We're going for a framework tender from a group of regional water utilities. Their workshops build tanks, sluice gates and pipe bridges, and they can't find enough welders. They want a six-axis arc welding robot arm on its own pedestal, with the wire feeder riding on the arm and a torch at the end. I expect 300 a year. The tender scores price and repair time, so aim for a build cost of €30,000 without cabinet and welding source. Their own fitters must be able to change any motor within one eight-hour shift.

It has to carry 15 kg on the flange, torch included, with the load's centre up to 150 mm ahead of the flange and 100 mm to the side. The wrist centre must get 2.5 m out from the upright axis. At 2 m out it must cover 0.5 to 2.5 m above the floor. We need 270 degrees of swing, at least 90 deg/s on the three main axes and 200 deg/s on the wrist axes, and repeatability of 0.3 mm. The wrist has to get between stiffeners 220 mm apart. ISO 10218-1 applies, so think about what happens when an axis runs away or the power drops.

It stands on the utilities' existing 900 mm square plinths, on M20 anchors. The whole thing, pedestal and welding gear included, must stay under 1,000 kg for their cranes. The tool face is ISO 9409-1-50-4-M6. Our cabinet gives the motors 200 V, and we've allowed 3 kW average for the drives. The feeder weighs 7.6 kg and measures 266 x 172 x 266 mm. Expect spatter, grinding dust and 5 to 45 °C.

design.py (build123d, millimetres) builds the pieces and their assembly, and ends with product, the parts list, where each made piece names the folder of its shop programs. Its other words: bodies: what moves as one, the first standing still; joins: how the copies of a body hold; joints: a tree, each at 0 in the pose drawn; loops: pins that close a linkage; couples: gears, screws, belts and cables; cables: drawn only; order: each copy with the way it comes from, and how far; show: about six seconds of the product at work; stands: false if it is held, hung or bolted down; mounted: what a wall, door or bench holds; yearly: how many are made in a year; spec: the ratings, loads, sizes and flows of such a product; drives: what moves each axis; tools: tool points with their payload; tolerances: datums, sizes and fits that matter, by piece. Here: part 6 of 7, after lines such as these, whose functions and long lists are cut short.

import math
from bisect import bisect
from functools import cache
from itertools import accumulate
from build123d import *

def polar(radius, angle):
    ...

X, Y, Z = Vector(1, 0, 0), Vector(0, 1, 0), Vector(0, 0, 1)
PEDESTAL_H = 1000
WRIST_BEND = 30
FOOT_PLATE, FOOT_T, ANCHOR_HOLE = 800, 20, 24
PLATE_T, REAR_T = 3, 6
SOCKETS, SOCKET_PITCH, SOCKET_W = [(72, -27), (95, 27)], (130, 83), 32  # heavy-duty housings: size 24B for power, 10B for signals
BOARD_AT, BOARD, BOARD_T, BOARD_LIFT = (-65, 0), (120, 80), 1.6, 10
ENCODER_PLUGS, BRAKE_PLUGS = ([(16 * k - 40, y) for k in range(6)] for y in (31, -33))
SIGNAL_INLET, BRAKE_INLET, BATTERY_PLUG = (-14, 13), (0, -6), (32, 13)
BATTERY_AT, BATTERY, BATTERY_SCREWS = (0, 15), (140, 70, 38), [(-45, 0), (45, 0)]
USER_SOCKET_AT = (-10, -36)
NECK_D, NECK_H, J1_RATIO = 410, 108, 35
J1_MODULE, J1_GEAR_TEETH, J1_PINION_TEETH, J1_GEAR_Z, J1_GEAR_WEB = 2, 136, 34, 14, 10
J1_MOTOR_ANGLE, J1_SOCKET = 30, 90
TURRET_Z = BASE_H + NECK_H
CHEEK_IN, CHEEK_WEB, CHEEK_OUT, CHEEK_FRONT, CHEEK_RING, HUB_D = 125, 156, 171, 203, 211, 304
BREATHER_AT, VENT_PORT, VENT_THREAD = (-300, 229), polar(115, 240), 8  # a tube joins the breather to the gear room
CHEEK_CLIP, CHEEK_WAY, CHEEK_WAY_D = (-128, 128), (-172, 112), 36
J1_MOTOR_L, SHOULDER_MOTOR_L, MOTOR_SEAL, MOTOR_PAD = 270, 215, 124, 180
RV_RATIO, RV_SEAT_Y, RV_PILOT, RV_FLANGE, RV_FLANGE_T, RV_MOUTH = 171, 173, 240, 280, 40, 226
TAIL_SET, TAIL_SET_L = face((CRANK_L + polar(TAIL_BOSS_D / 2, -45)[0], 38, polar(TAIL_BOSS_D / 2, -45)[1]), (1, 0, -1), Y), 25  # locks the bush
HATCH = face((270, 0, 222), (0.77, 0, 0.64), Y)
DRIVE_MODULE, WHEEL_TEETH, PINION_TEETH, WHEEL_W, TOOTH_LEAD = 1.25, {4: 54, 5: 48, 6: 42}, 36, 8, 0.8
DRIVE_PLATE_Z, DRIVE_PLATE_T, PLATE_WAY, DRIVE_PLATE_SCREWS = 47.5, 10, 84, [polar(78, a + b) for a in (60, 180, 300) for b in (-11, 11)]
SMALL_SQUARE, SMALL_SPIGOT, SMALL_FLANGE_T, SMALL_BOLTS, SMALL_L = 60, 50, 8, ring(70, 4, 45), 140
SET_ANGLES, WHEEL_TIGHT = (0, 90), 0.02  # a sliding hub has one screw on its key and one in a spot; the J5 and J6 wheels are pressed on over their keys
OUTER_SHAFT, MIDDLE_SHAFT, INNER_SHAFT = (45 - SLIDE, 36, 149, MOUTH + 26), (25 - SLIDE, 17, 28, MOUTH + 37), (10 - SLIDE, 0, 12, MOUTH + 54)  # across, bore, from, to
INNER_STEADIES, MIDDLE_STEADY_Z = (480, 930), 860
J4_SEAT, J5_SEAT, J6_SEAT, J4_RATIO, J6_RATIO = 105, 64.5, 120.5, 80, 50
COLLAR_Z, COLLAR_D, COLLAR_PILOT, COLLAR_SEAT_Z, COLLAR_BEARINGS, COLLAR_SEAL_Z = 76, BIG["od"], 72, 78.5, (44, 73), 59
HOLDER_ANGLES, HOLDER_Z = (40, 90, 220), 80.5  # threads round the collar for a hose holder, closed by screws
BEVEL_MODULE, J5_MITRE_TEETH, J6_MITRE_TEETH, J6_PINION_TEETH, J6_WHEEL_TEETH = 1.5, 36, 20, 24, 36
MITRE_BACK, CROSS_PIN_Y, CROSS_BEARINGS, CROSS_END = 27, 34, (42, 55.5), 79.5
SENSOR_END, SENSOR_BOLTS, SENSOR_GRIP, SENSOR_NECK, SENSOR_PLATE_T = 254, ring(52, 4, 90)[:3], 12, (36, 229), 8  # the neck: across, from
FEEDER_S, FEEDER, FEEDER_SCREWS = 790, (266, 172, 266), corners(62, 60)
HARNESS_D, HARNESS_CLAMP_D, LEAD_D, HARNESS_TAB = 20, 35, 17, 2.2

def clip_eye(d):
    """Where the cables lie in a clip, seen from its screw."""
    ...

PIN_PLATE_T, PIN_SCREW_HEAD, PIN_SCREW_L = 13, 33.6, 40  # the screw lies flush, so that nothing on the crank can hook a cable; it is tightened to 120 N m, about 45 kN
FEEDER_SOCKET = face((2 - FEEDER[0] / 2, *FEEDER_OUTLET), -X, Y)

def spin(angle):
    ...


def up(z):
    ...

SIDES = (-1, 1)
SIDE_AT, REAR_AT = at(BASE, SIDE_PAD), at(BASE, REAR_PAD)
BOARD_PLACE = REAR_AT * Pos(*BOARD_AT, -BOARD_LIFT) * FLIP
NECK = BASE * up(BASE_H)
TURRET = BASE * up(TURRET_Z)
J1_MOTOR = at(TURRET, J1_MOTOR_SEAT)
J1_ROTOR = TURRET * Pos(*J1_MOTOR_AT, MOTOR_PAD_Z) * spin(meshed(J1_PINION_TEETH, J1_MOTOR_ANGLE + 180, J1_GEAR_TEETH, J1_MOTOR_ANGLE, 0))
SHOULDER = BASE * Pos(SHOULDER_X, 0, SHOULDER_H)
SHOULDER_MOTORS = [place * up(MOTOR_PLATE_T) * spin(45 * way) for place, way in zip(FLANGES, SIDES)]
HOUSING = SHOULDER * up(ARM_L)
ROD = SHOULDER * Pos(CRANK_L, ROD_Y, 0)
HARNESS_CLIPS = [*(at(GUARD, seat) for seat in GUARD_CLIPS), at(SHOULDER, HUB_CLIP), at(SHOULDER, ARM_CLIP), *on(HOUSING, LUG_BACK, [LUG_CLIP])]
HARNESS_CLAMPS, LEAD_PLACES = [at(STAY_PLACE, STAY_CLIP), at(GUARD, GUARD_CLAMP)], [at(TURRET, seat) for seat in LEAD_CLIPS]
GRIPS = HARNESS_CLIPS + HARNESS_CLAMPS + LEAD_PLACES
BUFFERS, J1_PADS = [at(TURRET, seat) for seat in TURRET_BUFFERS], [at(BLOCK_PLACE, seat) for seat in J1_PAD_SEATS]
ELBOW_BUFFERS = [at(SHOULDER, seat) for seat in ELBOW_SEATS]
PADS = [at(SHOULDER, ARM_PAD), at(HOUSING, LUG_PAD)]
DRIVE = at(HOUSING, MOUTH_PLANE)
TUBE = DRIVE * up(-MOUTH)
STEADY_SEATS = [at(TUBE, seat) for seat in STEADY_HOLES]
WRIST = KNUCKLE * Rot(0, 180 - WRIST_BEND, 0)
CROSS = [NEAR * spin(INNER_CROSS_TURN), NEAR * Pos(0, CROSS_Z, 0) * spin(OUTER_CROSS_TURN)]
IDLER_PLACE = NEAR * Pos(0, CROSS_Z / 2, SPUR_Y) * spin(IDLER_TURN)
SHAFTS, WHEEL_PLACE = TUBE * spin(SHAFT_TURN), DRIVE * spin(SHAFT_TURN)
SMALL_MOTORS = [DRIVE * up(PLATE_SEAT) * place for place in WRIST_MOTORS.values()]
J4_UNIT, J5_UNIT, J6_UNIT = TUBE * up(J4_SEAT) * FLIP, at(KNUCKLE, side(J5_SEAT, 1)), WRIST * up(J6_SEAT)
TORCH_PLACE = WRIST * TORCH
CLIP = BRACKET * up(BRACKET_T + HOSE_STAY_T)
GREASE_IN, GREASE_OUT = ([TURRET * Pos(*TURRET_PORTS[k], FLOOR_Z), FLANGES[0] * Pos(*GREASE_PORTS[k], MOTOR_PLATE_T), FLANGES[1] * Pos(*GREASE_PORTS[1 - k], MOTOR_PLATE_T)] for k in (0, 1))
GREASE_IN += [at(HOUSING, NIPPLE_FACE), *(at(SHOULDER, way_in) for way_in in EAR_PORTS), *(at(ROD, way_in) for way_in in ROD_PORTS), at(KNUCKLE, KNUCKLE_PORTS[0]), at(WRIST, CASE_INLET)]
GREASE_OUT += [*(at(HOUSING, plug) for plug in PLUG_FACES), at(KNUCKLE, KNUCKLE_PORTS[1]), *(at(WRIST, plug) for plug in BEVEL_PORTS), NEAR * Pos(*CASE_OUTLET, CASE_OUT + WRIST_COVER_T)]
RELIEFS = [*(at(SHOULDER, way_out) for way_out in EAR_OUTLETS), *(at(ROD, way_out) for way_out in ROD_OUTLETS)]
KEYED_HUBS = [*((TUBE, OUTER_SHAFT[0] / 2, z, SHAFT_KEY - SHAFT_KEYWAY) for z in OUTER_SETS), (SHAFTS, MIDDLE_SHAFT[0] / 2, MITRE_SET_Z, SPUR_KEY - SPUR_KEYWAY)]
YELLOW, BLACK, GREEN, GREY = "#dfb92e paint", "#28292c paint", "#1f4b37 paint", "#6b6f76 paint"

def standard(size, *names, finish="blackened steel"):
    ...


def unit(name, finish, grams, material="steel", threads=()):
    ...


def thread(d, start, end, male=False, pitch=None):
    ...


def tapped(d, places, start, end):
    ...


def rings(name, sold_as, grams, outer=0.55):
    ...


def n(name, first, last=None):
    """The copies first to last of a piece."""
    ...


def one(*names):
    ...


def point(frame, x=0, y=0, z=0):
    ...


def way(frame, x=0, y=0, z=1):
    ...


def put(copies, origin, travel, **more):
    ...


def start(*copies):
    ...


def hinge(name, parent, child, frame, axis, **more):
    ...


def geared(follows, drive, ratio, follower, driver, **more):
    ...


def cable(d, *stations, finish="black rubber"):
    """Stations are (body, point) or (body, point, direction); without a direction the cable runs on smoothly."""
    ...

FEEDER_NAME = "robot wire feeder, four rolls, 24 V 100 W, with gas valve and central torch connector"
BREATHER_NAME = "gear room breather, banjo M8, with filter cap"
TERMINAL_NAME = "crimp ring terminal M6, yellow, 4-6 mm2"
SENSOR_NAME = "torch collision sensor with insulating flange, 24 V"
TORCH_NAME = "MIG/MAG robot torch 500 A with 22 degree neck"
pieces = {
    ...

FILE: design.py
    **rings("Middle steady bearing", "ball bearing 6705-2RZ, 25 x 32 x 4, greased for life", 7),
    **rings("Inner shaft bearing", "ball bearing 6800-2RS, 10 x 19 x 5, greased for life", 5.5, 0.72),  # the balls count with the outer ring
    **rings("Fork bearing", "ball bearing 6807-2RS, 35 x 47 x 7", 30),
    **standard("BEARING 6900", "Cross bearing outer ring", "Cross bearing inner ring", finish="ground steel"),
    "Needle bearing": unit("drawn cup needle bearing HK1010, 10 x 14 x 10", "ground steel", 4, "bearing steel"),
    "Pipe seal": unit("rotary shaft seal 70 x 90 x 10, type A, nbr", "black rubber", 50, "rubber"),
    "Elbow seal": unit("rotary shaft seal 70 x 90 x 10, type A, nbr", "black rubber", 50, "rubber"),
    "Rod seal": unit("rotary shaft seal 45 x 62 x 7, type A, nbr", "black rubber", 18, "rubber"),
    "Root seal": unit("rotary shaft seal 45 x 62 x 7, type A, fkm", "black rubber", 20, "rubber"),
    "Middle shaft seal": unit("rotary shaft seal 25 x 37 x 7, type A, fkm", "black rubber", 8, "rubber"),
    "Collar seal": unit("rotary shaft seal 25 x 35 x 7, type A, fkm", "black rubber", 7, "rubber"),
    "Inner shaft seal": unit("rotary shaft seal 10 x 18 x 4, type A, fkm", "black rubber", 1.5, "rubber"),
    "Sealing washer": unit("bonded seal washer M6, 6.7 x 11 x 1, steel with nbr lip", "zinc steel", 0.4),
    **standard("ORING 350x3", "Turret O-ring", finish="black rubber"),
    **standard("ORING 260x3", "Carrier outer O-ring", finish="black rubber"),
    **standard("ORING 232x3", "Flange O-ring", finish="black rubber"),
    **standard("ORING 184x3", "Carrier inner O-ring", "Output outer O-ring", finish="black rubber"),
    **standard("ORING 181x3", "Plate O-ring", finish="black rubber"),
    **standard("ORING 128x3", "Output inner O-ring", finish="black rubber"),
    **standard("ORING 124x3", "Motor O-ring", finish="black rubber"),
    **standard("ORING 79x3", "Pipe O-ring", finish="black rubber"),
    **standard("ORING 53x1.5", "Wrist motor O-ring", finish="black rubber"),
    "Pipe guard": unit("push-in rubber edge bush for a 62 mm bore", "black rubber", 10, "rubber"),
    "Cheek grommet": unit("slit rubber grommet for a 36 mm hole, 36 x 26, 15 mm wall", "black rubber", 14, "rubber"),
    "Harness clip": unit("rubber-lined cable clip 20 with long tab, M6", "black rubber", 18),
    "Harness clamp": unit("rubber-lined cable clip 35 with long tab, M6", "black rubber", 28),
    "Lead clip": unit("rubber-lined cable clip 17 with long tab, M6", "black rubber", 16),
    "Earth terminal": unit(TERMINAL_NAME, "tin", 1.87, "copper, tinned"),
    "Earth terminal sleeve": unit(TERMINAL_NAME, "yellow plastic", 0.19, "pvc"),
    "Earth washer": unit("serrated lock washer DIN 6798 A 6.4", "zinc steel", 0.4, "spring steel"),
    "Pad sleeve": unit("flanged spacer sleeve 6.4 x 9 x 6, flange 14", "zinc steel", 2),
    "Elbow shim": unit("shim ring 70 x 90 x 1, steel, DIN 988", "bright steel", 20),
    "Rod shim": unit("shim ring 35 x 45 x 1, steel, DIN 988", "bright steel", 5),
    "End shim": unit("shim ring 10 x 13 x 1, steel", "bright steel", 0.5),
    "Thrust washer": unit("sintered bronze thrust washer 10 x 20 x 1", "brass", 1.6, "sintered bronze"),
    "Circlip": {**unit("bore circlip DIN 472 22 x 1, groove 23 x 1.1", "blackened steel", 1, "spring steel"), "flexible": True},
    "Base eye bolt": unit("eye bolt DIN580 M16, 700 kg, steel C15E, zinc-plated", "zinc steel", 273, threads=[thread(16, (0, 0, -27), (0, 0, 0), True)]),
    "Turret eye bolt": unit("eye bolt DIN580 M12, 340 kg, steel C15E, zinc-plated", "zinc steel", 170, threads=[thread(12, (0, 0, -20.5), (0, 0, 0), True)]),
    "Grease nipple": unit("straight cone grease nipple M6", "zinc steel", 3, threads=[thread(6, (0, 0, -5.5), (0, 0, 0), True)]),
    "Rubber buffer": unit("rubber buffer 40 x 30 with M8 stud", "black rubber", 65, "rubber", [thread(8, (0, 0, -10), (0, 0, 0), True)]),
    "Elbow buffer": unit("solid polyurethane buffer 30 x 30, 90 Shore A, with M8 stud", "black rubber", 35, "rubber", [thread(8, (0, 0, -10), (0, 0, 0), True)]),
    "Stopper pad": unit("solid polyurethane pad 60 x 40 x 20, 90 Shore A, with M8 stud", "#e6e2c4 plastic", 75, "rubber", [thread(8, (0, 0, -10), (0, 0, 0), True)]),
    "Breather": unit(BREATHER_NAME, "zinc steel", 70, threads=[thread(VENT_THREAD, (0, 0, -8), (0, 0, 0), True)]),
    "Breather cap": unit(BREATHER_NAME, "black plastic", 10, "plastic"),
    "Vent elbow": unit("swivel push-in elbow M8 for tube 6", "nickel", 15, "brass", [thread(VENT_THREAD, (0, 0, -7), (0, 0, 0), True)]),
    "Relief valve": unit("grease relief valve M6, opens at 0.2 bar", "zinc steel", 3, threads=[thread(6, (0, 0, -5.5), (0, 0, 0), True)]),
    "Standoff": unit("hexagon standoff M3 x 10, male and female", "brass", 2, "brass", [thread(3, (0, 0, -6), (0, 0, 0), True), thread(3, (0, 0, BOARD_LIFT), (0, 0, BOARD_LIFT - 7))]),
    "Power connector": unit("heavy-duty connector size 24B, keyed, modular: 4 poles 70 A, 6 poles 40 A, 24 poles 16 A and earth, 400 V, with hood", GREY, 750, "aluminium"),
    "Harness connector": unit("heavy-duty connector size 10B, keyed, 42 poles, 250 V 10 A, with hood", GREY, 450, "aluminium"),
    "User socket": unit("circular panel socket M20, 12 poles, 60 V, with plug", "black plastic", 50, "brass", [thread(20, (0, 0, -16), (0, 0, 0), True, 1.5)]),
    "Socket nut": unit("ring nut M20x1.5", "brass", 8, "brass", [thread(20, (0, 0, 0), (0, 0, 4), pitch=1.5)]),
    "Battery case": unit("battery case with 4 D cells, 6 V", "black plastic", 700, "plastic", tapped(4, BATTERY_SCREWS, 0, 11)),
    **{name: unit("parallel key DIN 6885 A 3 x 3 x 8", "bright steel", 0.5) for name in ("Spur key", "Middle shaft key", "Inner shaft key")},
    "Pinion washer": unit("shaft end washer 5.5 x 20 x 2, hardened", "blackened steel", 4.5),
    "Shaft key": unit("parallel key DIN 6885 A 4 x 4 x 12", "bright steel", 1.4),
    **{name: unit("hardened dowel pin 12 m6 x 40, steel, ISO 8734", "ground steel", 35) for name in ("Base dowel", "Dog dowel", "Block dowel")},
    **{name: unit("hardened diamond locating pin 12 x 40, steel, shank m6, head g6", "ground steel", 30) for name in ("Base diamond pin", "Output dowel")},
    "Flange dowel": unit("hardened dowel pin 6 m6 x 16, steel, ISO 8734", "ground steel", 3.5),
    "Knuckle pin": unit("hardened diamond locating pin 6 x 10, steel, shank m6, head g6", "ground steel", 2),
    "Knuckle washer": unit("small washer ISO 7092, 6.4 x 11 x 1.6, 300 HV", "zinc steel", 0.8),
    "Torch dowel": unit("hardened dowel pin 4 m6 x 10, steel, ISO 8734", "ground steel", 1),
    "Idler pin": unit("hardened and ground pin 10 h6 x 36, bearing steel, 60 HRC, DIN 6325", "ground steel", 22, "bearing steel"),
    "Spur washer": unit("large washer 4.3 x 15 x 1", "zinc steel", 1),
    "Pin screw with thread lock": unit("countersunk socket screw ISO 10642, M16 x 40, class 10.9", "blackened steel", 72, threads=[thread(16, (0, 0, -PIN_SCREW_L), (0, 0, -10), True)]),
    "Cross pin": unit("slotted spring pin ISO 8752, 3 x 18", "blackened steel", 0.6, "spring steel"),
    "Idler sleeve": unit("spacer sleeve 10.2 x 16 x 8.5", "brass", 8, "bronze"),
    "Collision sensor": unit(SENSOR_NAME, "#202124 paint", 1340, "aluminium", tapped(6, SENSOR_BOLTS, SENSOR_END, SENSOR_END - SENSOR_PLATE_T)),
    "Sensor spring cap": unit(SENSOR_NAME, "aluminium", 20, "aluminium"),
    "Torch body": unit(TORCH_NAME, "black plastic", 700, "plastic"),
    "Torch neck": unit(TORCH_NAME, "dark grey paint", 250, "copper"),
    "Torch nozzle": unit(TORCH_NAME, "nickel", 120, "copper"),
    "Wire feeder": unit(FEEDER_NAME, "#17683b paint", 6800, "aluminium", tapped(6, FEEDER_SCREWS, 0, 12) + [thread(33, FEEDER_SOCKET.origin, FEEDER_SOCKET.offset(-14).origin, pitch=2)]),
    "Feeder guard": unit(FEEDER_NAME, "black plastic", 150, "plastic"),
    "Feeder inlet": unit(FEEDER_NAME, "black plastic", 50, "plastic"),
    "Torch plug": unit("central torch plug with union nut and kink guard", "black plastic", 400, "plastic", [thread(33, (0, 0, -12), (0, 0, 0), True, 2)]),
    "Hose clip": unit("pipe clip 40 with M8 boss", YELLOW, 150, threads=tapped(8, [(0, 0)], 0, 11)),
    **standard("ISO7089 M20", "Base washer", finish="zinc steel"),
    **standard("ISO4026 M8x25", "Tail set screw with thread lock"),
    **standard("ISO4026 M8x10", "J1 pinion set screw with thread lock"),
    **standard("ISO4026 M6x6", "Port plug with thread sealant"),
    **standard("ISO4026 M5x6", "Key set screw with thread lock"),
    **standard("ISO4026 M5x8", "Spot screw with thread lock"),
    **standard("ISO10642 M5x12", "Rod cap screw", finish=GREY),
    **standard("ISO10642 M6x16", "Elbow cap screw", finish=GREY),
    **standard("ISO10642 M6x16", "Retainer screw with thread lock"),
}
for size, names in {
    "M20x55": ["Base bolt"], "M16x150": ["J3 output bolt"], "M16x100": ["J1 carrier bolt"], "M16x90": ["J2 output bolt", "Block screw"], "M12x75": ["Shoulder ring bolt"],
    "M12x50": ["Dog screw"], "M12x45": ["J1 case bolt"], "M12x35": ["Motor bolt"], "M8x40": ["Hub screw"], "M8x20": ["Clip screw with thread lock", "Guard screw with thread lock"], "M8x10": ["Cheek screw"], "M6x30": ["Side arm foot screw"],
    "M6x25": ["Drive plate screw"], "M6x20": ["Knuckle screw", "Root screw", "Centre gear screw with thread lock", "Sensor screw"], "M6x18": ["Torch plate screw"], "M6x16": ["Torch arm screw", "Bracket screw"],
    "M6x14": ["Rail screw", "Plate screw", "Pad screw"], "M6x12": ["Feeder screw with thread lock", "Stay screw with thread lock"], "M6x10": ["Cover screw", "Earth screw", "Tray screw with thread lock", "Harness screw with thread lock", "Lock screw with thread lock"],
    "M5x30": ["Clamp tail screw"], "M5x25": ["Clamp screw"],
    "M5x16": ["Pipe screw", "Wrist motor screw"], "M5x12": ["Steady screw with thread lock", "Pinion screw with thread lock"], "M5x10": ["Hatch screw"], "M5x8": ["Holder screw"], "M4x16": ["Wrist reducer screw"],
    "M4x12": ["Collar screw", "Wrist cover screw", "Side arm ring screw", "Tool flange screw", "Battery screw"],
    "M4x10": ["Connector screw"], "M4x8": ["Spur screw with thread lock"], "M3x14": ["J6 reducer screw"], "M3x10": ["Coupling screw with thread lock"], "M3x8": ["Bevel wheel screw with thread lock"], "M3x6": ["Board screw"],
}.items():
    pieces.update(standard(f"ISO4762 {size}", *names))

bodies = {
    "base": one("Base"),
    "turret": one("Turret", "Turret O-ring", "J1 reducer case", "Pipe seal", "Stop dog", "J1 motor stator", "J1 motor encoder") + n("J1 case bolt", 1, 15) + n("Dog screw", 1, 2) + n("Rubber buffer", 1, 2)
    + n("Turret eye bolt", 1, 2) + n("Motor O-ring", 1, 3) + n("Motor bolt", 1, 12) + n("Shoulder reducer case", 1, 2) + n("Motor flange", 1, 2) + n("Flange O-ring", 1, 2) + n("Shoulder ring bolt", 1, 24)
    + n("Grease nipple", 1, 3) + n("Port plug with thread sealant", 1, 3) + n("Shoulder motor stator", 1, 2) + n("Shoulder motor encoder", 1, 2) + one("Cheek grommet", "Cable guard")
    + n("Guard screw with thread lock", 1, 2) + n("Harness clip", 1, 2) + n("Harness clamp", 2) + n("Lead clip", 1, 2) + n("Harness screw with thread lock", 1, 2) + n("Harness screw with thread lock", 7, 9)
    + one("Dog dowel", "Breather", "Breather cap") + n("Vent elbow", 1, 2) + n("Cheek screw", 1, 2),
    "J1 input": one("J1 reducer input sleeve", "Centre gear") + n("Centre gear screw with thread lock", 1, 6),
    "J1 rotor": one("J1 motor rotor", "J1 pinion", "J1 pinion set screw with thread lock"),
    "J2 rotor": one("Shoulder motor rotor", "Shoulder reducer input gear"),
    "J3 rotor": n("Shoulder motor rotor", 2) + n("Shoulder reducer input gear", 2),
    "lower arm": one("Lower arm", "Shoulder reducer output", "Stop pad", "Crank bearing outer ring") + n("J2 output bolt", 1, 6) + n("Pad screw", 1, 2) + n("Elbow seal", 1, 2)
    + n("Elbow bearing outer ring", 1, 2) + n("Elbow cap", 1, 2) + n("Elbow cap screw", 1, 12) + n("Elbow shim", 1, 2) + n("Pad sleeve", 1, 2) + one("Output inner O-ring", "Output outer O-ring")
    + n("Harness clip", 3, 4) + n("Harness screw with thread lock", 3, 4) + n("Output dowel", 1, 2) + one("Bearing retainer") + n("Elbow buffer", 1, 2) + n("Retainer screw with thread lock", 1, 8) + n("Grease nipple", 5, 6)
    + n("Relief valve", 1, 2),
    "crank": one("Crank", "Crank hub", "Crank bearing inner ring", "Rod sleeve", "Rod ring", "Rod pin", "Pin plate", "Pin screw with thread lock") + n("Shoulder reducer output", 2) + n("J3 output bolt", 1, 6)
    + n("Rod bearing inner ring", 1, 2) + one("Rod shim") + n("Output inner O-ring", 2, 3) + n("Output outer O-ring", 2, 3) + n("Output dowel", 3, 6) + n("Hub screw", 1, 2),
    "rod": one("Rod") + n("Rod bearing outer ring", 1, 4) + n("Rod seal", 1, 4) + n("Grease nipple", 7, 8) + n("Relief valve", 3, 4),
    "forearm": one("Elbow housing", "Elbow pin", "Hatch cover", "Drive plate", "Steady ring", "Inner shaft bearing outer ring", "Root flange", "Forearm tube", "Tube tip", "Wrist reducer housing",
                   "Feeder rail", "Feeder tray", "Wire feeder", "Torch plug", "Hose stay", "Hose bracket", "Lock screw with thread lock", "Hose clip", "Clip screw with thread lock")
    + [f"{name}-2" for name in ("Stop pad", "Rod sleeve", "Rod shim", "Rod ring", "Rod pin", "Pin plate", "Pin screw with thread lock")] + n("Pad screw", 3, 4) + n("Rod bearing inner ring", 3, 4) + n("Rod cap", 1, 2) + n("Rod cap screw", 1, 6)
    + n("Elbow spacer", 1, 2) + n("Elbow bearing inner ring", 1, 2) + n("Hatch screw", 1, 4) + n("Grease nipple", 4) + n("Drive plate screw", 1, 6) + n("Wrist motor stator", 1, 3) + n("Wrist motor encoder", 1, 3)
    + n("Wrist motor screw", 1, 12) + n("Root screw", 1, 12) + n("Saddle", 1, 4) + n("Wrist reducer screw", 1, 12) + n("Rail screw", 1, 6) + n("Tray screw with thread lock", 1, 4) + n("Feeder guard", 1, 4) + n("Feeder inlet", 1, 4)
    + n("Feeder screw with thread lock", 1, 4) + n("Bracket screw", 1, 2) + n("Pad sleeve", 3, 4) + n("Port plug with thread sealant", 4, 5) + n("Outer shaft bearing outer ring", 1, 2)
    + n("Harness clip", 5) + n("Harness screw with thread lock", 5) + one("Tail set screw with thread lock", "Tail bush", "Root carrier", "Root seal", "Plate O-ring") + n("Sealing washer", 1, 6)
    + n("Wrist motor O-ring", 1, 3) + n("Steady screw with thread lock", 1, 2),
    **{f"J{axis} rotor": one(f"J{axis} pinion") + [f"{name}-{k}" for name in ("Wrist motor rotor", "Pinion washer", "Pinion screw with thread lock")] for k, axis in enumerate((4, 5, 6), 1)},
    "outer shaft": one("Outer shaft", "J4 wheel", "Shaft coupling", "Wrist reducer input", "Middle shaft seal", "Middle cushion", "Middle steady bearing outer ring") + n("Outer shaft bearing inner ring", 1, 2)
    + n("Middle shaft bearing outer ring", 3) + n("Shaft key", 1, 2) + n("Key set screw with thread lock", 1, 2) + n("Spot screw with thread lock", 1, 2) + n("Coupling screw with thread lock", 1, 6),
    "middle shaft": one("Middle shaft", "J5 wheel", "J5 mitre pinion", "Middle steady bearing inner ring", "Inner shaft seal") + n("Middle shaft bearing inner ring", 1, 3) + n("Steady bearing outer ring", 1, 2)
    + n("Inner cushion", 1, 2) + n("Inner shaft bearing outer ring", 2) + n("Middle shaft key", 1, 2) + n("Key set screw with thread lock", 3) + n("Spot screw with thread lock", 3),
    "inner shaft": one("Inner shaft", "J6 wheel", "J6 mitre gear", "End shim", "Inner shaft key", "Cross pin") + n("Inner shaft bearing inner ring", 1, 2) + n("Steady bearing inner ring", 1, 2),
    "knuckle": one("Knuckle", "Wrist collar", "Wrist reducer output", "Fork bearing inner ring", "Circlip", "Collar seal", "Knuckle pin") + n("Wrist reducer housing", 2) + n("Wrist reducer screw", 13, 24) + n("Collar screw", 1, 12)
    + n("Knuckle screw", 1, 4) + n("Knuckle washer", 1, 4) + n("Holder screw", 1, 3) + n("Middle shaft bearing outer ring", 1, 2) + n("Cross bearing outer ring", 1, 2) + n("Grease nipple", 9) + n("Port plug with thread sealant", 6),
    "J5 input": one("J5 mitre wheel") + n("Wrist reducer input", 2) + n("Bevel wheel screw with thread lock", 1, 6),
    "wrist": one("Wrist housing", "Side arm", "Wrist cover", "Fork bearing outer ring", "Idler pin", "Idler sleeve", "J6 reducer housing") + n("Wrist reducer output", 2) + n("Circlip", 2)
    + n("Cross bearing outer ring", 3, 4) + n("Wrist cover screw", 1, 4) + n("Side arm ring screw", 1, 12) + n("Side arm foot screw", 1, 4) + n("J6 reducer screw", 1, 12)
    + one("Thrust washer") + n("Grease nipple", 10) + n("Port plug with thread sealant", 7, 9),
    "inner cross shaft": one("Inner cross shaft", "Spur gear", "Spur key", "Spur washer", "Spur screw with thread lock") + n("Gear spacer", 1, 2) + n("J6 mitre gear", 2) + n("Cross pin", 2) + n("Cross bearing inner ring", 1, 2),
    "idler": one("Idler gear", "Needle bearing"),
    "outer cross shaft": one("Outer cross shaft", "J6 bevel pinion") + [f"{name}-2" for name in ("Spur gear", "Spur key", "Spur washer", "Spur screw with thread lock")] + n("Gear spacer", 3, 4)
    + n("Cross pin", 3) + n("Cross bearing inner ring", 3, 4),
    "J6 input": one("J6 bevel wheel", "J6 reducer input") + n("Bevel wheel screw with thread lock", 7, 12),
    "flange": one("Tool flange", "J6 reducer output", "Collision sensor", "Torch plate", "Torch arm", "Torch clamp", "Clamp cap", "Torch body", "Torch neck", "Torch nozzle") + n("Tool flange screw", 1, 8)
    + n("Sensor screw", 1, 4) + n("Torch plate screw", 1, 3) + n("Torch arm screw", 1, 2) + n("Clamp tail screw", 1, 2) + n("Clamp screw", 1, 2) + one("Flange dowel") + n("Torch dowel", 1, 7)
    + n("Sensor spring cap", 1, 3),
}


def pressed(copies, seat):
    return [[copy, seat, "press"] for copy in copies]


def retained(copies, shaft):
    """Slid on, and set in retaining compound."""
    return [[copy, shaft, "glue"] for copy in copies]


# The base's two covers and the flat joints round the wrist's gears and at the tube's root are laid in liquid sealant; they are listed as screwed only
joins = [
    ["Pedestal foot-1", "Pedestal column-1", "weld"], ["Pedestal top-1", "Pedestal column-1", "weld"],  # MAG fillets all round
    *[[copy, "Forearm tube-1", "weld"] for copy in one("Root flange", "Tube tip") + n("Saddle", 1, 4)],  # TIG, the two ends with full penetration; stress-relieved, and then machined
    *pressed(one("Root carrier"), "Root flange-1"),
    *pressed(one("Root seal"), "Root carrier-1"),
    *pressed(one("Middle shaft seal", "Middle cushion"), "Outer shaft-1"),
    *pressed(one("Middle steady bearing outer ring"), "Middle cushion-1"),
    *[[f"Steady bearing outer ring-{k}", f"Inner cushion-{k}", "press"] for k in (1, 2)],
    *pressed(one("Base dowel", "Base diamond pin"), "Pedestal top-1"),
    *pressed(one("Block dowel"), "Base-1"),
    *pressed(one("Pipe seal", "Dog dowel"), "Turret-1"),
    *pressed(n("Pipe guard", 1, 2), "Cable pipe-1"),
    *pressed(one("Crank bearing outer ring") + n("Elbow seal", 1, 2) + n("Output dowel", 1, 2), "Lower arm-1"),
    *pressed(n("Output dowel", 3, 4), "Crank-1"),
    *pressed(n("Output dowel", 5, 6), "Crank hub-1"),
    *pressed(n("Rod bearing outer ring", 1, 4) + n("Rod seal", 1, 4), "Rod-1"),
    *pressed(one("Elbow pin", "Tail bush"), "Elbow housing-1"),
    *pressed(n("Elbow bearing inner ring", 1, 2), "Elbow pin-1"),
    *retained(n("Outer shaft bearing inner ring", 1, 2), "Outer shaft-1"),
    *pressed(one("Inner shaft bearing outer ring"), "Drive plate-1"),
    *pressed(one("Cross pin", "J6 wheel"), "Inner shaft-1"),
    *retained(n("Inner shaft bearing inner ring", 2), "Inner shaft-1"),
    *pressed(n("Middle shaft bearing outer ring", 1, 2) + one("Collar seal", "Knuckle pin"), "Wrist collar-1"),
    *retained(n("Middle shaft bearing inner ring", 1, 3) + one("Middle steady bearing inner ring"), "Middle shaft-1"),
    *pressed(one("Inner shaft seal", "J5 wheel") + n("Inner cushion", 1, 2) + n("Inner shaft bearing outer ring", 2), "Middle shaft-1"),
    *pressed(one("Fork bearing inner ring") + n("Cross bearing outer ring", 1, 2), "Knuckle-1"),
    *pressed(one("Fork bearing outer ring", "Idler pin") + n("Cross bearing outer ring", 3, 4), "Wrist housing-1"),
    *pressed(n("Cross pin", 2), "Inner cross shaft-1"),
    *pressed(n("Cross pin", 3), "Outer cross shaft-1"),
    *pressed(one("Needle bearing"), "Idler gear-1"),
    *pressed(one("Flange dowel"), "Tool flange-1"),
    *pressed(n("Torch dowel", 1, 4), "Torch plate-1"),
    *pressed(n("Torch dowel", 5, 7), "Torch clamp-1"),
    ["Torch clamp-1", "Torch body-1", "clamp"], ["Clamp cap-1", "Torch body-1", "clamp"],
]

TOOL_WAY, NEAR_WAY = way(WRIST), (0, -1, 0)
# Ranges count from the pose as drawn, in which J1 stands 90 degrees from its middle and J5 is bent 30 degrees down.
# Rubber stops lie past the ranges: J1 at -63 and 243, J2 at -74 and 97, J3 at -68, and the elbow, which also bounds J3's other end, at -67 and 67.
# J4 to J6 have the bare wrist's ranges; with the torch on, the program keeps to what its hose allows
joints = [
    hinge("J1", "base", "turret", NECK, Z, range=[-60, 240]),
    hinge("J2", "turret", "lower arm", SHOULDER, NEAR_WAY, range=[-70, 90]),
    hinge("J3", "turret", "crank", SHOULDER, NEAR_WAY, range=[-65, 95]),
    hinge("elbow", "lower arm", "forearm", HOUSING, NEAR_WAY, range=[-65, 65]),
    hinge("rod pivot", "crank", "rod", ROD, NEAR_WAY),
    hinge("J4", "forearm", "knuckle", J4_UNIT, X, range=[-240, 240]),
    hinge("J5", "knuckle", "wrist", WRIST, NEAR_WAY, range=[-120 - WRIST_BEND, 120 - WRIST_BEND]),
    hinge("J6", "wrist", "flange", J6_UNIT, TOOL_WAY, range=[-270, 270]),
    hinge("J1 input", "turret", "J1 input", TURRET, Z),
    hinge("J1 rotor", "turret", "J1 rotor", J1_ROTOR, Z),
    hinge("J2 rotor", "turret", "J2 rotor", SHOULDER_MOTORS[0], NEAR_WAY),
    hinge("J3 rotor", "turret", "J3 rotor", SHOULDER_MOTORS[1], NEAR_WAY),
    *[hinge(f"J{axis} rotor", "forearm", f"J{axis} rotor", place, X) for axis, place in zip((4, 5, 6), SMALL_MOTORS)],
    hinge("outer shaft", "forearm", "outer shaft", DRIVE, X),
    hinge("middle shaft", "knuckle", "middle shaft", TUBE * up(COLLAR_BEARINGS[0]), X),
    hinge("inner shaft", "forearm", "inner shaft", DRIVE * up(DRIVE_PLATE_Z), X),
    hinge("J5 input", "knuckle", "J5 input", J5_UNIT, NEAR_WAY),
    hinge("inner cross shaft", "knuckle", "inner cross shaft", CROSS[0] * up(CROSS_BEARINGS[0]), NEAR_WAY),
    hinge("idler", "wrist", "idler", IDLER_PLACE, NEAR_WAY),
    hinge("outer cross shaft", "wrist", "outer cross shaft", CROSS[1] * up(CROSS_BEARINGS[0]), NEAR_WAY),
    hinge("J6 input", "wrist", "J6 input", J6_UNIT, TOOL_WAY),
]

# The wrist is coupled: the J5 motor also turns with J4, and the J6 motor with J4 and J5. Each gear is listed with its own axis only
couples = [
    geared("J1 input", "J1", -J1_RATIO, "J1 reducer input sleeve-1", "J1 reducer carrier-1", unit=True),
    geared("J1 rotor", "J1 input", -J1_GEAR_TEETH / J1_PINION_TEETH, "J1 pinion-1", "Centre gear-1"),
    geared("J2 rotor", "J2", RV_RATIO, "Shoulder reducer input gear-1", "Shoulder reducer output-1", unit=True),
    geared("J3 rotor", "J3", RV_RATIO, "Shoulder reducer input gear-2", "Shoulder reducer output-2", unit=True),
    geared("outer shaft", "J4", -J4_RATIO, "Wrist reducer input-1", "Wrist reducer output-1", unit=True),
    geared("J4 rotor", "outer shaft", -WHEEL_TEETH[4] / PINION_TEETH, "J4 pinion-1", "J4 wheel-1"),
    geared("J5 input", "J5", -J4_RATIO, "Wrist reducer input-2", "Wrist reducer output-2", unit=True),
    geared("middle shaft", "J5 input", 1, "J5 mitre pinion-1", "J5 mitre wheel-1"),
    geared("J5 rotor", "middle shaft", -WHEEL_TEETH[5] / PINION_TEETH, "J5 pinion-1", "J5 wheel-1"),
    geared("J6 input", "J6", -J6_RATIO, "J6 reducer input-1", "J6 reducer output-1", unit=True),
    geared("outer cross shaft", "J6 input", -J6_WHEEL_TEETH / J6_PINION_TEETH, "J6 bevel pinion-1", "J6 bevel wheel-1"),
    geared("idler", "outer cross shaft", -1, "Idler gear-1", "Spur gear-2"),
    geared("inner cross shaft", "idler", -1, "Spur gear-1", "Idler gear-1"),
    geared("inner shaft", "inner cross shaft", -1, "J6 mitre gear-1", "J6 mitre gear-2"),
    geared("J6 rotor", "inner shaft", -WHEEL_TEETH[6] / PINION_TEETH, "J6 pinion-1", "J6 wheel-1"),
]

FRONT, BACK, NEAR_SIDE, FAR_SIDE, ABOVE, BELOW = -X, X, -Y, Y, Z, -Z


def bench(name, *steps):
    return {"group": name, "steps": list(steps)}


def halves(name, k=1):
    return n(f"{name} outer ring", k) + n(f"{name} inner ring", k)


def motor_parts(name, k=1):
    return [f"{name} {part}-{k}" for part in ("stator", "rotor", "encoder")]


def wave_parts(name, k=1):
    return [f"{name} {part}-{k}" for part in ("housing", "output", "input")]


def dogged(name, first, frame, angles):
    return [put(n(name, first + k), way(frame, *polar(1, angle), 0), 14) for k, angle in enumerate(angles)]


def output_seals(k, out):
    return put(n("Output inner O-ring", k) + n("Output outer O-ring", k), out, 8)


def ports(k, out):
    return put(n("Grease nipple", k) + n("Port plug with thread sealant", k), out, 12)


def stop_pad(k):
    out = way(PADS[k - 1])
    return [put(n("Stop pad", k), out, 15), put(n("Pad sleeve", 2 * k - 1, 2 * k), out, 28), put(n("Pad screw", 2 * k - 1, 2 * k), out, 35)]


def grip(name, k, screw):
    out = way(GRIPS[screw - 1])
    return [put(n(name, k), out, 10), put(n("Harness screw with thread lock", screw), out, 16)]


def harness_clip(k):
    return grip("Harness clip", k, k)


def screwed_in(name, places, *numbers, travel=14):
    return [put(n(name, k), way(places[k - 1]), travel) for k in numbers]


def greased(nipples, plugs=()):
    return screwed_in("Grease nipple", GREASE_IN, *nipples) + screwed_in("Port plug with thread sealant", GREASE_OUT, *plugs)


def keyed_hub(k):
    frame = KEYED_HUBS[k - 1][0]
    return dogged("Key set screw with thread lock", k, frame, SET_ANGLES[:1]) + dogged("Spot screw with thread lock", k, frame, SET_ANGLES[1:])


def key_laid(name, k, frame, out):
    return {"put": n(name, k), "path": [way(frame, 3, 0, 0), list(out * 30)]}


def cushioned(k):
    return [bench(f"steady {k}", start(f"Inner cushion-{k}"), put(halves("Steady bearing", k), BACK, 10)), put([f"@steady {k}"], BACK, MIDDLE_SHAFT[3] + 10 - INNER_STEADIES[k - 1])]


def shoulder_drive(k, out):
    return [put(n("Output dowel", 4 * k - 3, 4 * k - 2), out, 115), put([f"Shoulder reducer {part}-{k}" for part in ("case", "output", "input gear")], out, 130), put(n(f"J{k + 1} output bolt", 1, 6), out, 210),
            bench(f"flange {k}", start(f"Motor flange-{k}"), put(n("Flange O-ring", k), -out, 12), put(n("Motor O-ring", k + 1), out, 8), ports(k + 1, out)),
            put([f"@flange {k}"], out, 30), put(n("Shoulder ring bolt", 12 * k - 11, 12 * k), out, 90), put(motor_parts("Shoulder motor", k), out, 110), put(n("Motor bolt", 4 * k + 1, 4 * k + 4), out, 45)]


def wrist_motor(k):
    name = f"J{k + 3}"
    return [bench(f"{name} motor", start(*motor_parts("Wrist motor", k)), put(one(f"{name} pinion"), FRONT, 45), put(n("Pinion washer", k), FRONT, 10), put(n("Pinion screw with thread lock", k), FRONT, 18)),
            put([f"@{name} motor"], BACK, 60), put(n("Wrist motor screw", 4 * k - 3, 4 * k), BACK, 25)]


def elbow_side(k, out):
    return [put(n("Elbow spacer", k), out, 70), put(n("Elbow seal", k), out, 60), put(n("Elbow bearing inner ring", k), out, 40), put(n("Elbow bearing outer ring", k), out, 40),
            put(n("Elbow shim", k), out, 15), put(n("Elbow cap", k), out, 20), put(n("Elbow cap screw", 6 * k - 5, 6 * k), out, 25)]


def rod_side(copies, out):
    return [put([f"{name}-{k}" for k in copies], out, 35) for name in ("Rod bearing outer ring", "Rod bearing inner ring", "Rod seal")]


def second_cross_bearing(k):
    return [put(n("Gear spacer", 2 * k - 1), NEAR_SIDE, 50), put(halves("Cross bearing", 2 * k), NEAR_SIDE, 40), put(n("Circlip", k), NEAR_SIDE, 32)]


def spur(k):
    return [put(n("Gear spacer", 2 * k), NEAR_SIDE, 35), {"put": n("Spur key", k), "path": [way(CROSS[k - 1], 3, 0, 0), [0, -25, 0]]},
            *[put(n(name, k), NEAR_SIDE, 25) for name in ("Spur gear", "Spur washer", "Spur screw with thread lock")]]


TOOL_SIDE, TORCH_WAY, CAP_WAY = Vector(TOOL_WAY), Vector(way(TORCH_PLACE)), way(TORCH_PLACE, 1, 0, 0)
# Cables are pulled in as each link goes on, before its clips and covers are closed; greasing and mastering come last. Only the pieces are listed
order = [
    start("Pedestal foot-1"), put(one("Pedestal column"), ABOVE, 30), put(one("Pedestal top"), ABOVE, 30), put(one("Base dowel", "Base diamond pin"), ABOVE, 30),
    put(one("Base"), ABOVE, 30), put(n("Base washer", 1, 4), ABOVE, 10), put(n("Base bolt", 1, 4), ABOVE, 70), put(n("Base eye bolt", 1, 2), ABOVE, 35),
    bench("stopper", start("Stop block-1"), *screwed_in("Stopper pad", J1_PADS, 1, 2)), put(one("Block dowel"), ABOVE, 30), put(["@stopper"], ABOVE, 30), put(n("Block screw", 1, 2), ABOVE, 115),
    bench("side cover", start("Side cover-1"), put(one("Battery case"), BACK, 20), put(n("Battery screw", 1, 2), FRONT, 15), put(one("User socket"), FRONT, 25), put(one("Socket nut"), BACK, 20)),
    put(["@side cover"], FRONT, 50), put(n("Cover screw", 1, 4), FRONT, 15),
    bench("connector plate", start("Connector plate-1"), put(one("Power connector", "Harness connector"), FAR_SIDE, 25), put(n("Connector screw", 1, 8), FAR_SIDE, 15), put(n("Standoff", 1, 4), NEAR_SIDE, 12),
          put(one("Junction board"), NEAR_SIDE, 15), put(n("Board screw", 1, 4), NEAR_SIDE, 12), put(one("Harness stay"), NEAR_SIDE, 12), put(n("Stay screw with thread lock", 1, 2), NEAR_SIDE, 18),
          *grip("Harness clamp", 1, 6)),
    put(["@connector plate"], FAR_SIDE, 130), put(n("Plate screw", 1, 6), FAR_SIDE, 20),
    put(one("Earth terminal", "Earth terminal sleeve"), FAR_SIDE, 10), put(one("Earth washer"), FAR_SIDE, 10), put(one("Earth screw"), FAR_SIDE, 15),
    bench("cable pipe", start("Cable pipe-1"), put(one("Pipe O-ring"), ABOVE, 190), put(n("Pipe guard", 1), BELOW, 18), put(n("Pipe guard", 2), ABOVE, 18)),
    put(["@cable pipe"], ABOVE, 45), put(n("Pipe screw", 1, 4), ABOVE, 40), put(one("Carrier inner O-ring", "Carrier outer O-ring"), ABOVE, 8),
    put(one("J1 reducer carrier", "J1 reducer case", "J1 reducer input sleeve"), ABOVE, 210), put(n("J1 carrier bolt", 1, 12), ABOVE, 145),
    put(one("Centre gear"), ABOVE, 80), put(n("Centre gear screw with thread lock", 1, 6), ABOVE, 40),
    bench("turret", start("Turret-1"), put(one("Turret O-ring"), BELOW, 8), put(one("Dog dowel"), BELOW, 30), put(one("Stop dog"), BELOW, 30), put(n("Dog screw", 1, 2), BELOW, 85),
          *screwed_in("Rubber buffer", BUFFERS, 1, 2), put(n("Turret eye bolt", 1, 2), ABOVE, 30), ports(1, ABOVE), put(one("Cheek grommet"), NEAR_SIDE, 25),
          put(n("Cheek screw", 1, 2), NEAR_SIDE, 15), put(one("Breather", "Breather cap"), NEAR_SIDE, 40), put(n("Vent elbow", 1), FAR_SIDE, 60), put(n("Vent elbow", 2), ABOVE, 60)),
    put(["@turret"], ABOVE, 100), put(n("J1 case bolt", 1, 15), ABOVE, 50), put(one("Pipe seal"), ABOVE, 35), *grip("Lead clip", 1, 8), *grip("Lead clip", 2, 9),
    bench("lower arm", start("Lower arm-1"), put(one("Crank"), BACK, 280), output_seals(2, FAR_SIDE), put(n("Output dowel", 3, 4), FAR_SIDE, 95),
          put(halves("Crank bearing"), FAR_SIDE, 40), put(one("Bearing retainer"), FAR_SIDE, 15), put(n("Retainer screw with thread lock", 1, 8), FAR_SIDE, 22),
          put(one("Crank hub"), FAR_SIDE, 95), put(n("Hub screw", 1, 2), FAR_SIDE, 90), output_seals(1, NEAR_SIDE), output_seals(3, FAR_SIDE), *stop_pad(1), *greased((5, 6)),
          *screwed_in("Relief valve", RELIEFS, 1, 2), *screwed_in("Elbow buffer", ELBOW_BUFFERS, 1, 2, travel=20)),
    put(["@lower arm"], ABOVE, 330), *shoulder_drive(1, NEAR_SIDE), *shoulder_drive(2, FAR_SIDE),
    bench("tube", start("Forearm tube-1"), put(one("Root flange"), BACK, 20), put(one("Tube tip"), FRONT, 20), put(n("Saddle", 1, 4), ABOVE, 20),
          put(one("Steady ring"), BACK, 640), *screwed_in("Steady screw with thread lock", STEADY_SEATS, 1, 2, travel=18), put(one("Root carrier"), BACK, 45),
          bench("J4 drive", start(*wave_parts("Wrist reducer")), put(one("Shaft coupling"), BACK, 15), put(n("Coupling screw with thread lock", 1, 6), BACK, 45),
                bench("outer shaft", start("Outer shaft-1"), put(halves("Outer shaft bearing", 1), FRONT, 600), put(n("Shaft key", 1), ABOVE, 8)), put(["@outer shaft"], BACK, 35), *keyed_hub(1)),
          put(["@J4 drive"], FRONT, 1260), put(n("Wrist reducer screw", 1, 12), FRONT, 30),
          put(halves("Outer shaft bearing", 2), BACK, 50), put(one("Root seal"), BACK, 40), {"put": n("Shaft key", 2), "path": [[0, 0, 5], [30, 0, 0]]}, put(one("J4 wheel"), BACK, 35), *keyed_hub(2),
          bench("collar", start("Wrist collar-1"), put(one("Collar seal"), FRONT, 22), put(halves("Middle shaft bearing", 1), FRONT, 15), put(halves("Middle shaft bearing", 2), BACK, 25), put(one("Knuckle pin"), FRONT, 45),
                *dogged("Holder screw", 1, TUBE, HOLDER_ANGLES)),
          put(["@collar"], FRONT, 20), put(n("Collar screw", 1, 12), FRONT, 25),
          bench("middle shaft", start("Middle shaft-1"), *cushioned(1), *cushioned(2), put(halves("Inner shaft bearing", 2), FRONT, 10), put(one("Inner shaft seal"), BACK, 10),
                put(halves("Middle steady bearing"), BACK, 520), put(one("Middle cushion"), BACK, 520)),
          put(["@middle shaft"], BACK, 1345), put(halves("Middle shaft bearing", 3), BACK, 40), put(one("Middle shaft seal"), BACK, 30),
          key_laid("Middle shaft key", 1, SHAFTS, FRONT), put(one("J5 mitre pinion"), FRONT, 25), *keyed_hub(3), key_laid("Middle shaft key", 2, SHAFTS, BACK), put(one("J5 wheel"), BACK, 20),
          bench("inner shaft", start("Inner shaft-1"), put(one("End shim"), FRONT, 25), put(n("J6 mitre gear", 1), FRONT, 25), *dogged("Cross pin", 1, SHAFTS, (0,))),
          put(["@inner shaft"], FRONT, 1400), key_laid("Inner shaft key", 1, SHAFTS, BACK), put(one("J6 wheel"), BACK, 25)),
    bench("forearm", start("Elbow housing-1"), *greased((4,), (4, 5)), *stop_pad(2), *harness_clip(5), put(one("Tail bush"), FAR_SIDE, 100),
          bench("wrist drive", start("Drive plate-1"), put(halves("Inner shaft bearing"), FRONT, 12), put(one("Plate O-ring"), FRONT, 12), put(n("Wrist motor O-ring", 1, 3), BACK, 8),
                *wrist_motor(1), *wrist_motor(2), *wrist_motor(3)),
          put(["@wrist drive"], FRONT, 280), put(n("Sealing washer", 1, 6), FRONT, 85), put(n("Drive plate screw", 1, 6), FRONT, 110), put(["@tube"], FRONT, 95), put(n("Root screw", 1, 12), FRONT, 30),
          put(one("Hatch cover"), HATCH.z_dir, 15), put(n("Hatch screw", 1, 4), HATCH.z_dir, 15)),
    put(["@forearm"], ABOVE, 150), put(one("Elbow pin"), NEAR_SIDE, 215), *elbow_side(1, NEAR_SIDE), *elbow_side(2, FAR_SIDE),
    bench("rod", start("Rod-1"), put(n("Rod sleeve", 1, 2), NEAR_SIDE, 55), *rod_side((1, 3), NEAR_SIDE), put(n("Rod shim", 1, 2), FAR_SIDE, 35), *rod_side((2, 4), FAR_SIDE), put(n("Rod ring", 1, 2), FAR_SIDE, 15),
          *greased((7, 8)), *screwed_in("Relief valve", RELIEFS, 3, 4)),
    put(["@rod"], BACK, 120), put(n("Rod pin", 1, 2), NEAR_SIDE, 155), put(n("Pin plate", 1, 2), FAR_SIDE, 45), put(n("Pin screw with thread lock", 1, 2), FAR_SIDE, 70),
    put(one("Tail set screw with thread lock"), TAIL_SET.z_dir, 45),
    put(n("Rod cap", 1), NEAR_SIDE, 12), put(n("Rod cap screw", 1, 3), NEAR_SIDE, 18), put(n("Rod cap", 2), FAR_SIDE, 12), put(n("Rod cap screw", 4, 6), FAR_SIDE, 18),
    put(one("Cable guard"), BACK, 200), put(n("Guard screw with thread lock", 1, 2), BACK, 28), *grip("Harness clamp", 2, 7), *harness_clip(1), *harness_clip(2), *harness_clip(3), *harness_clip(4),
    bench("J1 motor", start(*motor_parts("J1 motor")), put(one("J1 pinion"), BELOW, 55), *dogged("J1 pinion set screw with thread lock", 1, J1_ROTOR, (180,))),
    put(n("Motor O-ring", 1), ABOVE, 8), {"put": ["@J1 motor"], "path": [[0, 0, 88], [200, 0, 0]]}, put(n("Motor bolt", 1, 4), ABOVE, 350),
    bench("knuckle", start("Knuckle-1"), put(halves("Cross bearing", 1), NEAR_SIDE, 30),
          bench("inner cross shaft", start("Inner cross shaft-1"), put(n("J6 mitre gear", 2), FAR_SIDE, 25), *dogged("Cross pin", 2, CROSS[0], (0,))), put(["@inner cross shaft"], FAR_SIDE, 155), *second_cross_bearing(1),
          bench("J5 unit", start(*wave_parts("Wrist reducer", 2)), put(one("J5 mitre wheel"), NEAR_SIDE, 12), put(n("Bevel wheel screw with thread lock", 1, 6), NEAR_SIDE, 18)),
          put(["@J5 unit"], FAR_SIDE, 55), put(n("Wrist reducer screw", 13, 24), FAR_SIDE, 30)),
    put(["@knuckle"], FRONT, 75), put(n("Knuckle washer", 1, 4), FRONT, 130), put(n("Knuckle screw", 1, 4), FRONT, 155), *greased((9,), (6,)),
    bench("wrist", start("Wrist housing-1"), *greased((10,), (7, 8)), put(halves("Cross bearing", 3), NEAR_SIDE, 55),
          {"put": one("J6 bevel pinion"), "path": [[0, 4.5, 0], list(TOOL_SIDE * 24), [0, 8, 0], list(TOOL_SIDE * 70)]}, put(one("Outer cross shaft"), NEAR_SIDE, 75), put(n("Cross pin", 3), TOOL_SIDE, 85),
          *second_cross_bearing(2), put(one("Idler pin"), NEAR_SIDE, 40)),
    put(["@wrist"], NEAR_SIDE, 30), put(halves("Fork bearing"), NEAR_SIDE, 35), *spur(1), *spur(2),
    put(one("Thrust washer"), NEAR_SIDE, 35), bench("idler", start("Idler gear-1"), put(one("Needle bearing"), NEAR_SIDE, 15)), put(["@idler"], NEAR_SIDE, 35), put(one("Idler sleeve"), NEAR_SIDE, 20),
    put(one("Wrist cover"), NEAR_SIDE, 12), put(n("Wrist cover screw", 1, 4), NEAR_SIDE, 20), *greased((), (9,)),
    put(one("Side arm"), FAR_SIDE, 50), put(n("Side arm ring screw", 1, 12), FAR_SIDE, 20), put(n("Side arm foot screw", 1, 4), FAR_SIDE, 60),
    bench("J6 unit", start(*wave_parts("J6 reducer")), put(one("J6 bevel wheel"), -TOOL_SIDE, 12), put(n("Bevel wheel screw with thread lock", 7, 12), -TOOL_SIDE, 22)),
    put(["@J6 unit"], TOOL_SIDE, 65), put(n("J6 reducer screw", 1, 12), TOOL_SIDE, 28), put(one("Tool flange"), TOOL_SIDE, 12), put(n("Tool flange screw", 1, 8), TOOL_SIDE, 22),
    put(one("Flange dowel"), TOOL_SIDE, 15), put(one("Collision sensor") + n("Sensor spring cap", 1, 3), TOOL_SIDE, 25), put(n("Sensor screw", 1, 4), TOOL_SIDE, 110),
    bench("torch holder", start("Torch plate-1"), put(n("Torch dowel", 1, 2), -TOOL_SIDE, 10), put(n("Torch dowel", 3, 4), TOOL_SIDE, 10), put(one("Torch arm"), TOOL_SIDE, 12), put(n("Torch arm screw", 1, 2), -TOOL_SIDE, 28)),
    put(["@torch holder"], TOOL_SIDE, 15), put(n("Torch plate screw", 1, 3), TOOL_SIDE, 24),
    bench("torch clamp", start("Torch clamp-1"), put(n("Torch dowel", 5, 6), -TORCH_WAY, 10), put(n("Torch dowel", 7), CAP_WAY, 12)), put(["@torch clamp"], TORCH_WAY, 15), put(n("Clamp tail screw", 1, 2), TORCH_WAY, 36),
    put(one("Torch body", "Torch neck", "Torch nozzle"), CAP_WAY, 45), put(one("Clamp cap"), CAP_WAY, 35), put(n("Clamp screw", 1, 2), CAP_WAY, 30),
    put(one("Feeder rail"), ABOVE, 35), put(n("Rail screw", 1, 6), ABOVE, 20),
    bench("feeder", start("Wire feeder-1", *n("Feeder guard", 1, 4), *n("Feeder inlet", 1, 4)), put(one("Torch plug"), FRONT, 20), put(one("Feeder tray"), BELOW, 15), put(n("Feeder screw with thread lock", 1, 4), BELOW, 18)),
    put(["@feeder"], ABOVE, 15), put(n("Tray screw with thread lock", 1, 4), ABOVE, 15),
    bench("bracket", start("Hose stay-1"), put(one("Hose bracket"), way(CLIP, z=-1), 12), put(one("Lock screw with thread lock"), way(CLIP, z=-1), 16), put(one("Hose clip"), way(CLIP), 12),
          put(one("Clip screw with thread lock"), way(CLIP, z=-1), 26)),
    put(["@bracket"], ABOVE, 15), put(n("Bracket screw", 1, 2), ABOVE, 22),
]


def lane(line, across, radius, angle):
    """One cable's stations in a bundle. The middle line's stations are (body, point, direction), and may add how far the bundle has spread and twisted."""
    stations, last = [], Vector(line[0][2]).normalized()
    for body, middle, run, *lay in line:
        (spread, twist), run = lay or (1, 0), Vector(run).normalized()
        across, last = (across - (last + run) * (across.dot(run) / (1 + last.dot(run)))).normalized(), run
        u, v = polar(radius * spread, angle + twist)
        stations.append((body, Vector(middle) + across * u + run.cross(across) * v, run))
    return stations


def gripped(body, clip, d, *lay, ahead=1):
    """Two stations, before and behind a clip."""
    x, _, z = clip_eye(d)
    return [(body, point(clip, x, s * ahead, z), way(clip, 0, ahead, 0), *lay) for s in (-12, 12)]


# From the clamp in the base to the one on the cable guard the twelve cables are free over 740, in a braided sleeve. They lie straight at the middle
# of J1's travel, so 150 degrees either way twist them by 200 degrees a metre; in the pose as drawn they have turned by 90
J1_LINE = [*gripped("base", HARNESS_CLAMPS[0], HARNESS_CLAMP_D), ("base", (-24, 185, 1070), (0.25, -1, -0.05), 1.2, -18), ("base", (0, 68, 1070), (0.05, -1, 0.1), 1.4, -31), ("base", (0, 0, 1140), Z, 1.4, -44),
           ("base", (0, 0, 1255), Z, 1.4, -58), ("turret", (0, 0, 1372), Z, 1.3, -72), ("turret", (15, 43, 1438), (0.3, 0.88, 0.4), 1.15, -81),
           *gripped("turret", HARNESS_CLAMPS[1], HARNESS_CLAMP_D, 1, -90)]
POWER_LANES, SIGNAL_LANES = [(6.4, a) for a in (120, 0, 240)] + [(11.4, a) for a in (180, 60, 300)], [(14.2, a) for a in (88, 32, 272, 152, 208, 328)]
# The wrist's six go on in a sleeve of their own, over the guard and down behind its wall. There they hang in a U, and wind onto the arm's hub as it leans forward:
# the U's lowest point rises and falls by 245, always in one plane. The wave in the lower arm pays out what the elbow takes
WRIST_LINE = [("turret", (27, 100, 1600), (0, 0.4, 1)), *gripped("turret", HARNESS_CLIPS[0], HARNESS_D, ahead=-1), ("turret", (-2.5, 124, 1777), (-0.69, -0.73, 0)),
              *gripped("turret", HARNESS_CLIPS[1], HARNESS_D, ahead=-1), ("turret", (-27, 98, 1574), -Z), ("turret", (-81, 101, 1520), -X), ("turret", (-135, 104, 1574), Z), ("turret", (-135, 104, 1668), Z),
              *gripped("lower arm", HARNESS_CLIPS[2], HARNESS_D, ahead=-1), *gripped("lower arm", HARNESS_CLIPS[3], HARNESS_D),
              ("lower arm", (-378, 68, 2036), (0, -1, 1)), ("lower arm", (-415, 10, 2130), Z), ("lower arm", (-345, 0, 2235), Z), ("lower arm", (-412, 10, 2340), Z),
              ("lower arm", (-345, 18, 2425), (1, 0, 0.9)), ("lower arm", (-295, 22, 2463), (1, 0, 0.5)), ("lower arm", (-222, 26, 2515), (0.2, 0, 1)),
              *gripped("forearm", HARNESS_CLIPS[4], HARNESS_D, ahead=-1)]
# J2's two go down beside the rod's plane, under it along the floor, and out through the near cheek; J3's two go round the back of the far one
WAY_Z = PEDESTAL_H + TURRET_Z + CHEEK_WAY[1]
SHOULDER_LINES = [[("turret", (54, 44, 1570), (0.55, -0.83, 0)), ("turret", (76, 8, 1526), -Z), ("turret", (68, 24, 1414), -Z), *gripped("turret", LEAD_PLACES[0], LEAD_D, ahead=-1),
                   ("turret", (10, -106, 1368), -X), ("turret", (-122, -108, WAY_Z), -X), *[("turret", (CHEEK_WAY[0], y, WAY_Z), -Y) for y in (-CHEEK_WEB + 2, -CHEEK_OUT - 1)]],
                  [("turret", (35, 137, 1584), (0.2, 1, 0.1)), ("turret", (22, 179, 1578), (-1, 1, -0.4)), ("turret", (-17, 190, 1557), (-1, -0.3, -0.6)), *gripped("turret", LEAD_PLACES[1], LEAD_D, ahead=-1)]]
LEAD_LANES = (3, 0), (5.5, 180)


def power_pole(k, lift=0):
    return point(REAR_AT, SOCKETS[0][0] + 13 * k - 18, SOCKETS[0][1] + lift, REAR_T - 14)


def through_j1(k, signal):
    """From the power insert or the board, through both clamps."""
    run = lane(J1_LINE, X, *(SIGNAL_LANES if signal else POWER_LANES)[k])
    if not signal:
        return [("base", power_pole(k), -Y), *run]
    plug = Vector(point(BOARD_PLACE, *ENCODER_PLUGS[k], BOARD_T))
    return [("base", plug, -Y), ("base", (plug + run[0][1]) / 2, (-1, -0.3, 0)), *run]


def brake_pair(k):
    """Branches off its power cable at the insert, and runs to the board."""
    x, _, z = power_pole(k, 9)
    return cable(3, ("base", point(BOARD_PLACE, *BRAKE_PLUGS[k], BOARD_T), -Y), ("base", (-15, 388 - 3 * k, 1130), -X), ("base", (x, 384, z + 24), -Z), ("base", power_pole(k, 9), Y))


def to_j1_motor(signal):
    motor = J1_MOTOR * spin(J1_SOCKET)
    if signal:
        return [("turret", (40, 137, 1594), (0.1, 1, 0.7)), ("turret", point(motor, 150, 0, J1_MOTOR_L - 10), Z), ("turret", point(motor, 106, 0, J1_MOTOR_L + 29), way(motor, -1, 0, 0))]
    return [("turret", (42, 105, 1560), (0.5, 1, 0.8)), ("turret", (60, 139, 1564), (0.6, 1, -0.4)), ("turret", (79, 170, 1567), (0.6, 1, 0.7)), ("turret", point(motor, 116, 0, J1_MOTOR_L - 59), Z)]


def to_shoulder_motor(k, signal):
    out, motor, s = SIDES[k], SHOULDER_MOTORS[k], 11 * signal
    run = lane(SHOULDER_LINES[k], (-X, -Z)[k], *LEAD_LANES[signal])
    run += [("turret", (-160 + s, 250, 1560 - s), (-0.7, 1, 0.3))] if k else [("turret", (s - 228, -228, 1490), (0, -0.15, 1)), ("turret", (s - 196, -266, 1570 - s), (0.25, -1, 0.8))]
    if signal:
        return run + [("turret", point(motor, 148, 0, SHOULDER_MOTOR_L - 10), Y * out), ("turret", point(motor, 106, 0, SHOULDER_MOTOR_L + 29), way(motor, -1, 0, 0))]
    return run + [("turret", point(motor, 116, 0, SHOULDER_MOTOR_L - 59), Y * out)]


def to_wrist_motor(k, signal):
    """From clip to clip across the shoulder, through the lower arm, and past the clip on the housing's lug into its belly."""
    socket, angle = SMALL_MOTORS[k] * Pos(0, 26 * (signal - 0.5), SMALL_L + 38), 120 * k + 60 * signal
    (_, y, z), (u, v) = socket.position, polar(6.5, angle)
    return [*lane(WRIST_LINE, Y, 6.5, angle), ("forearm", (-158 - v, 20 + y / 4 + u, 2675), (0.3, 0, 1)),
            ("forearm", (-215, y, z), -X), ("forearm", point(socket), -X)]


def to_cabinet(k):
    s = 26 * k
    return cable(22, ("base", point(REAR_AT, *SOCKETS[k], REAR_T + 98), Y), ("base", (s - 215, 610, 1050), (-0.7, 0, -0.7)), ("base", (s - 268, 590, 950), (-0.1, -0.5, -1)),
                 ("base", (s - 275, 420, 845 + s), -Y), ("base", (s - 250, 215, 900), -Y), ("base", (s - 245, 140, 800), -Z), ("base", (s - 245, 140, 150), -Z), ("base", (s - 245, 330, FOOT_T + 12), Y),
                 ("base", (s - 245, 460, FOOT_T + 12), Y), ("base", (s - 245, 620, 12), Y))


# Supply, from the cabinet through the power connector and the harness connector; each core has one pole:
#   200 V three-phase from six servo amplifiers: J1 18 A (55 A peak) on 70 A poles, J2 and J3 14 A (40 A) on 40 A poles, all on 4 x 2.5 mm2; J4 to J6 3.5 A (11 A) on 16 A poles and 4 x 0.75 mm2.
#   24 V from six brake outputs, each with its own contact and its own return, so that one axis can be released alone: J1 1.2 A, J2 and J3 1 A, J4 to J6 0.4 A. The junction board
#     fuses each, and clamps it at 40 V, which stops the coil's current in about 30 ms; from there it is a screened pair in the motor's power cable, and shares no copper with the encoders.
#   5 V, 1.8 A, for the six encoders, regulated through a sense pair from the board, and 6 V, fused, from the battery case for their turn counters; one screened cable a motor.
#   Earth: 6 mm2 from the cabinet to the screw on the base, and the fourth core of each power cable to its motor, and so to the link that carries it.
#   The stop buttons on cabinet and pendant open the brake outputs and drop the amplifiers' contactor, which shorts the motors through their braking resistors until the brakes hold.
#   The welding source feeds the wire feeder (24 V, 5 A), the torch (500 A) and the collision sensor, whose contact lies in the stop chain.
# Wire, gas and welding current run inside the bundle, the feeder, the hose and the torch, which are drawn without their bores
BUNDLE_END = (-690, -40, 2972)
cables = [
    *[cable(d, *through_j1(0, signal), *to_j1_motor(signal)) for signal, d in enumerate((11, 6))],
    *[cable(d, *through_j1(k + 1, signal), *to_shoulder_motor(k, signal)) for k in range(2) for signal, d in enumerate((11, 6))],
    *[cable(d, *through_j1(k + 3, signal), *to_wrist_motor(k, signal)) for k in range(3) for signal, d in enumerate((7, 6))],
    *[brake_pair(k) for k in range(6)],
    cable(8, ("base", point(REAR_AT, SOCKETS[0][0] + 46, SOCKETS[0][1] - 10, REAR_T - 14), -Y), ("base", (-105, 345, 1105), (0.6, 0, 1)), ("base", (15, 345, 1122), X),
          ("base", point(BOARD_PLACE, *BRAKE_INLET, BOARD_T), Y)),
    cable(10, ("base", point(REAR_AT, *SOCKETS[1], REAR_T - 14), -Y), ("base", (-40, 358, 1120), X), ("base", (30, 356, 1105), (1, 0, -0.4)), ("base", point(BOARD_PLACE, *SIGNAL_INLET, BOARD_T), Y)),
    cable(4, ("base", point(SIDE_AT, *BATTERY_AT, -BATTERY[2]), X), ("base", (-140, 190, 1098), (0.4, 1, 0)), ("base", (5, 275, 1104), (1, 0.6, 0)), ("base", point(BOARD_PLACE, *BATTERY_PLUG, BOARD_T), Y)),
    cable(6, ("base", point(SIDE_AT, *USER_SOCKET_AT, -16), X), ("base", (-150, 220, 1060), Y), ("base", point(REAR_AT, SOCKETS[1][0] + 22, SOCKETS[1][1], REAR_T - 14), Y)),
    to_cabinet(0), to_cabinet(1),
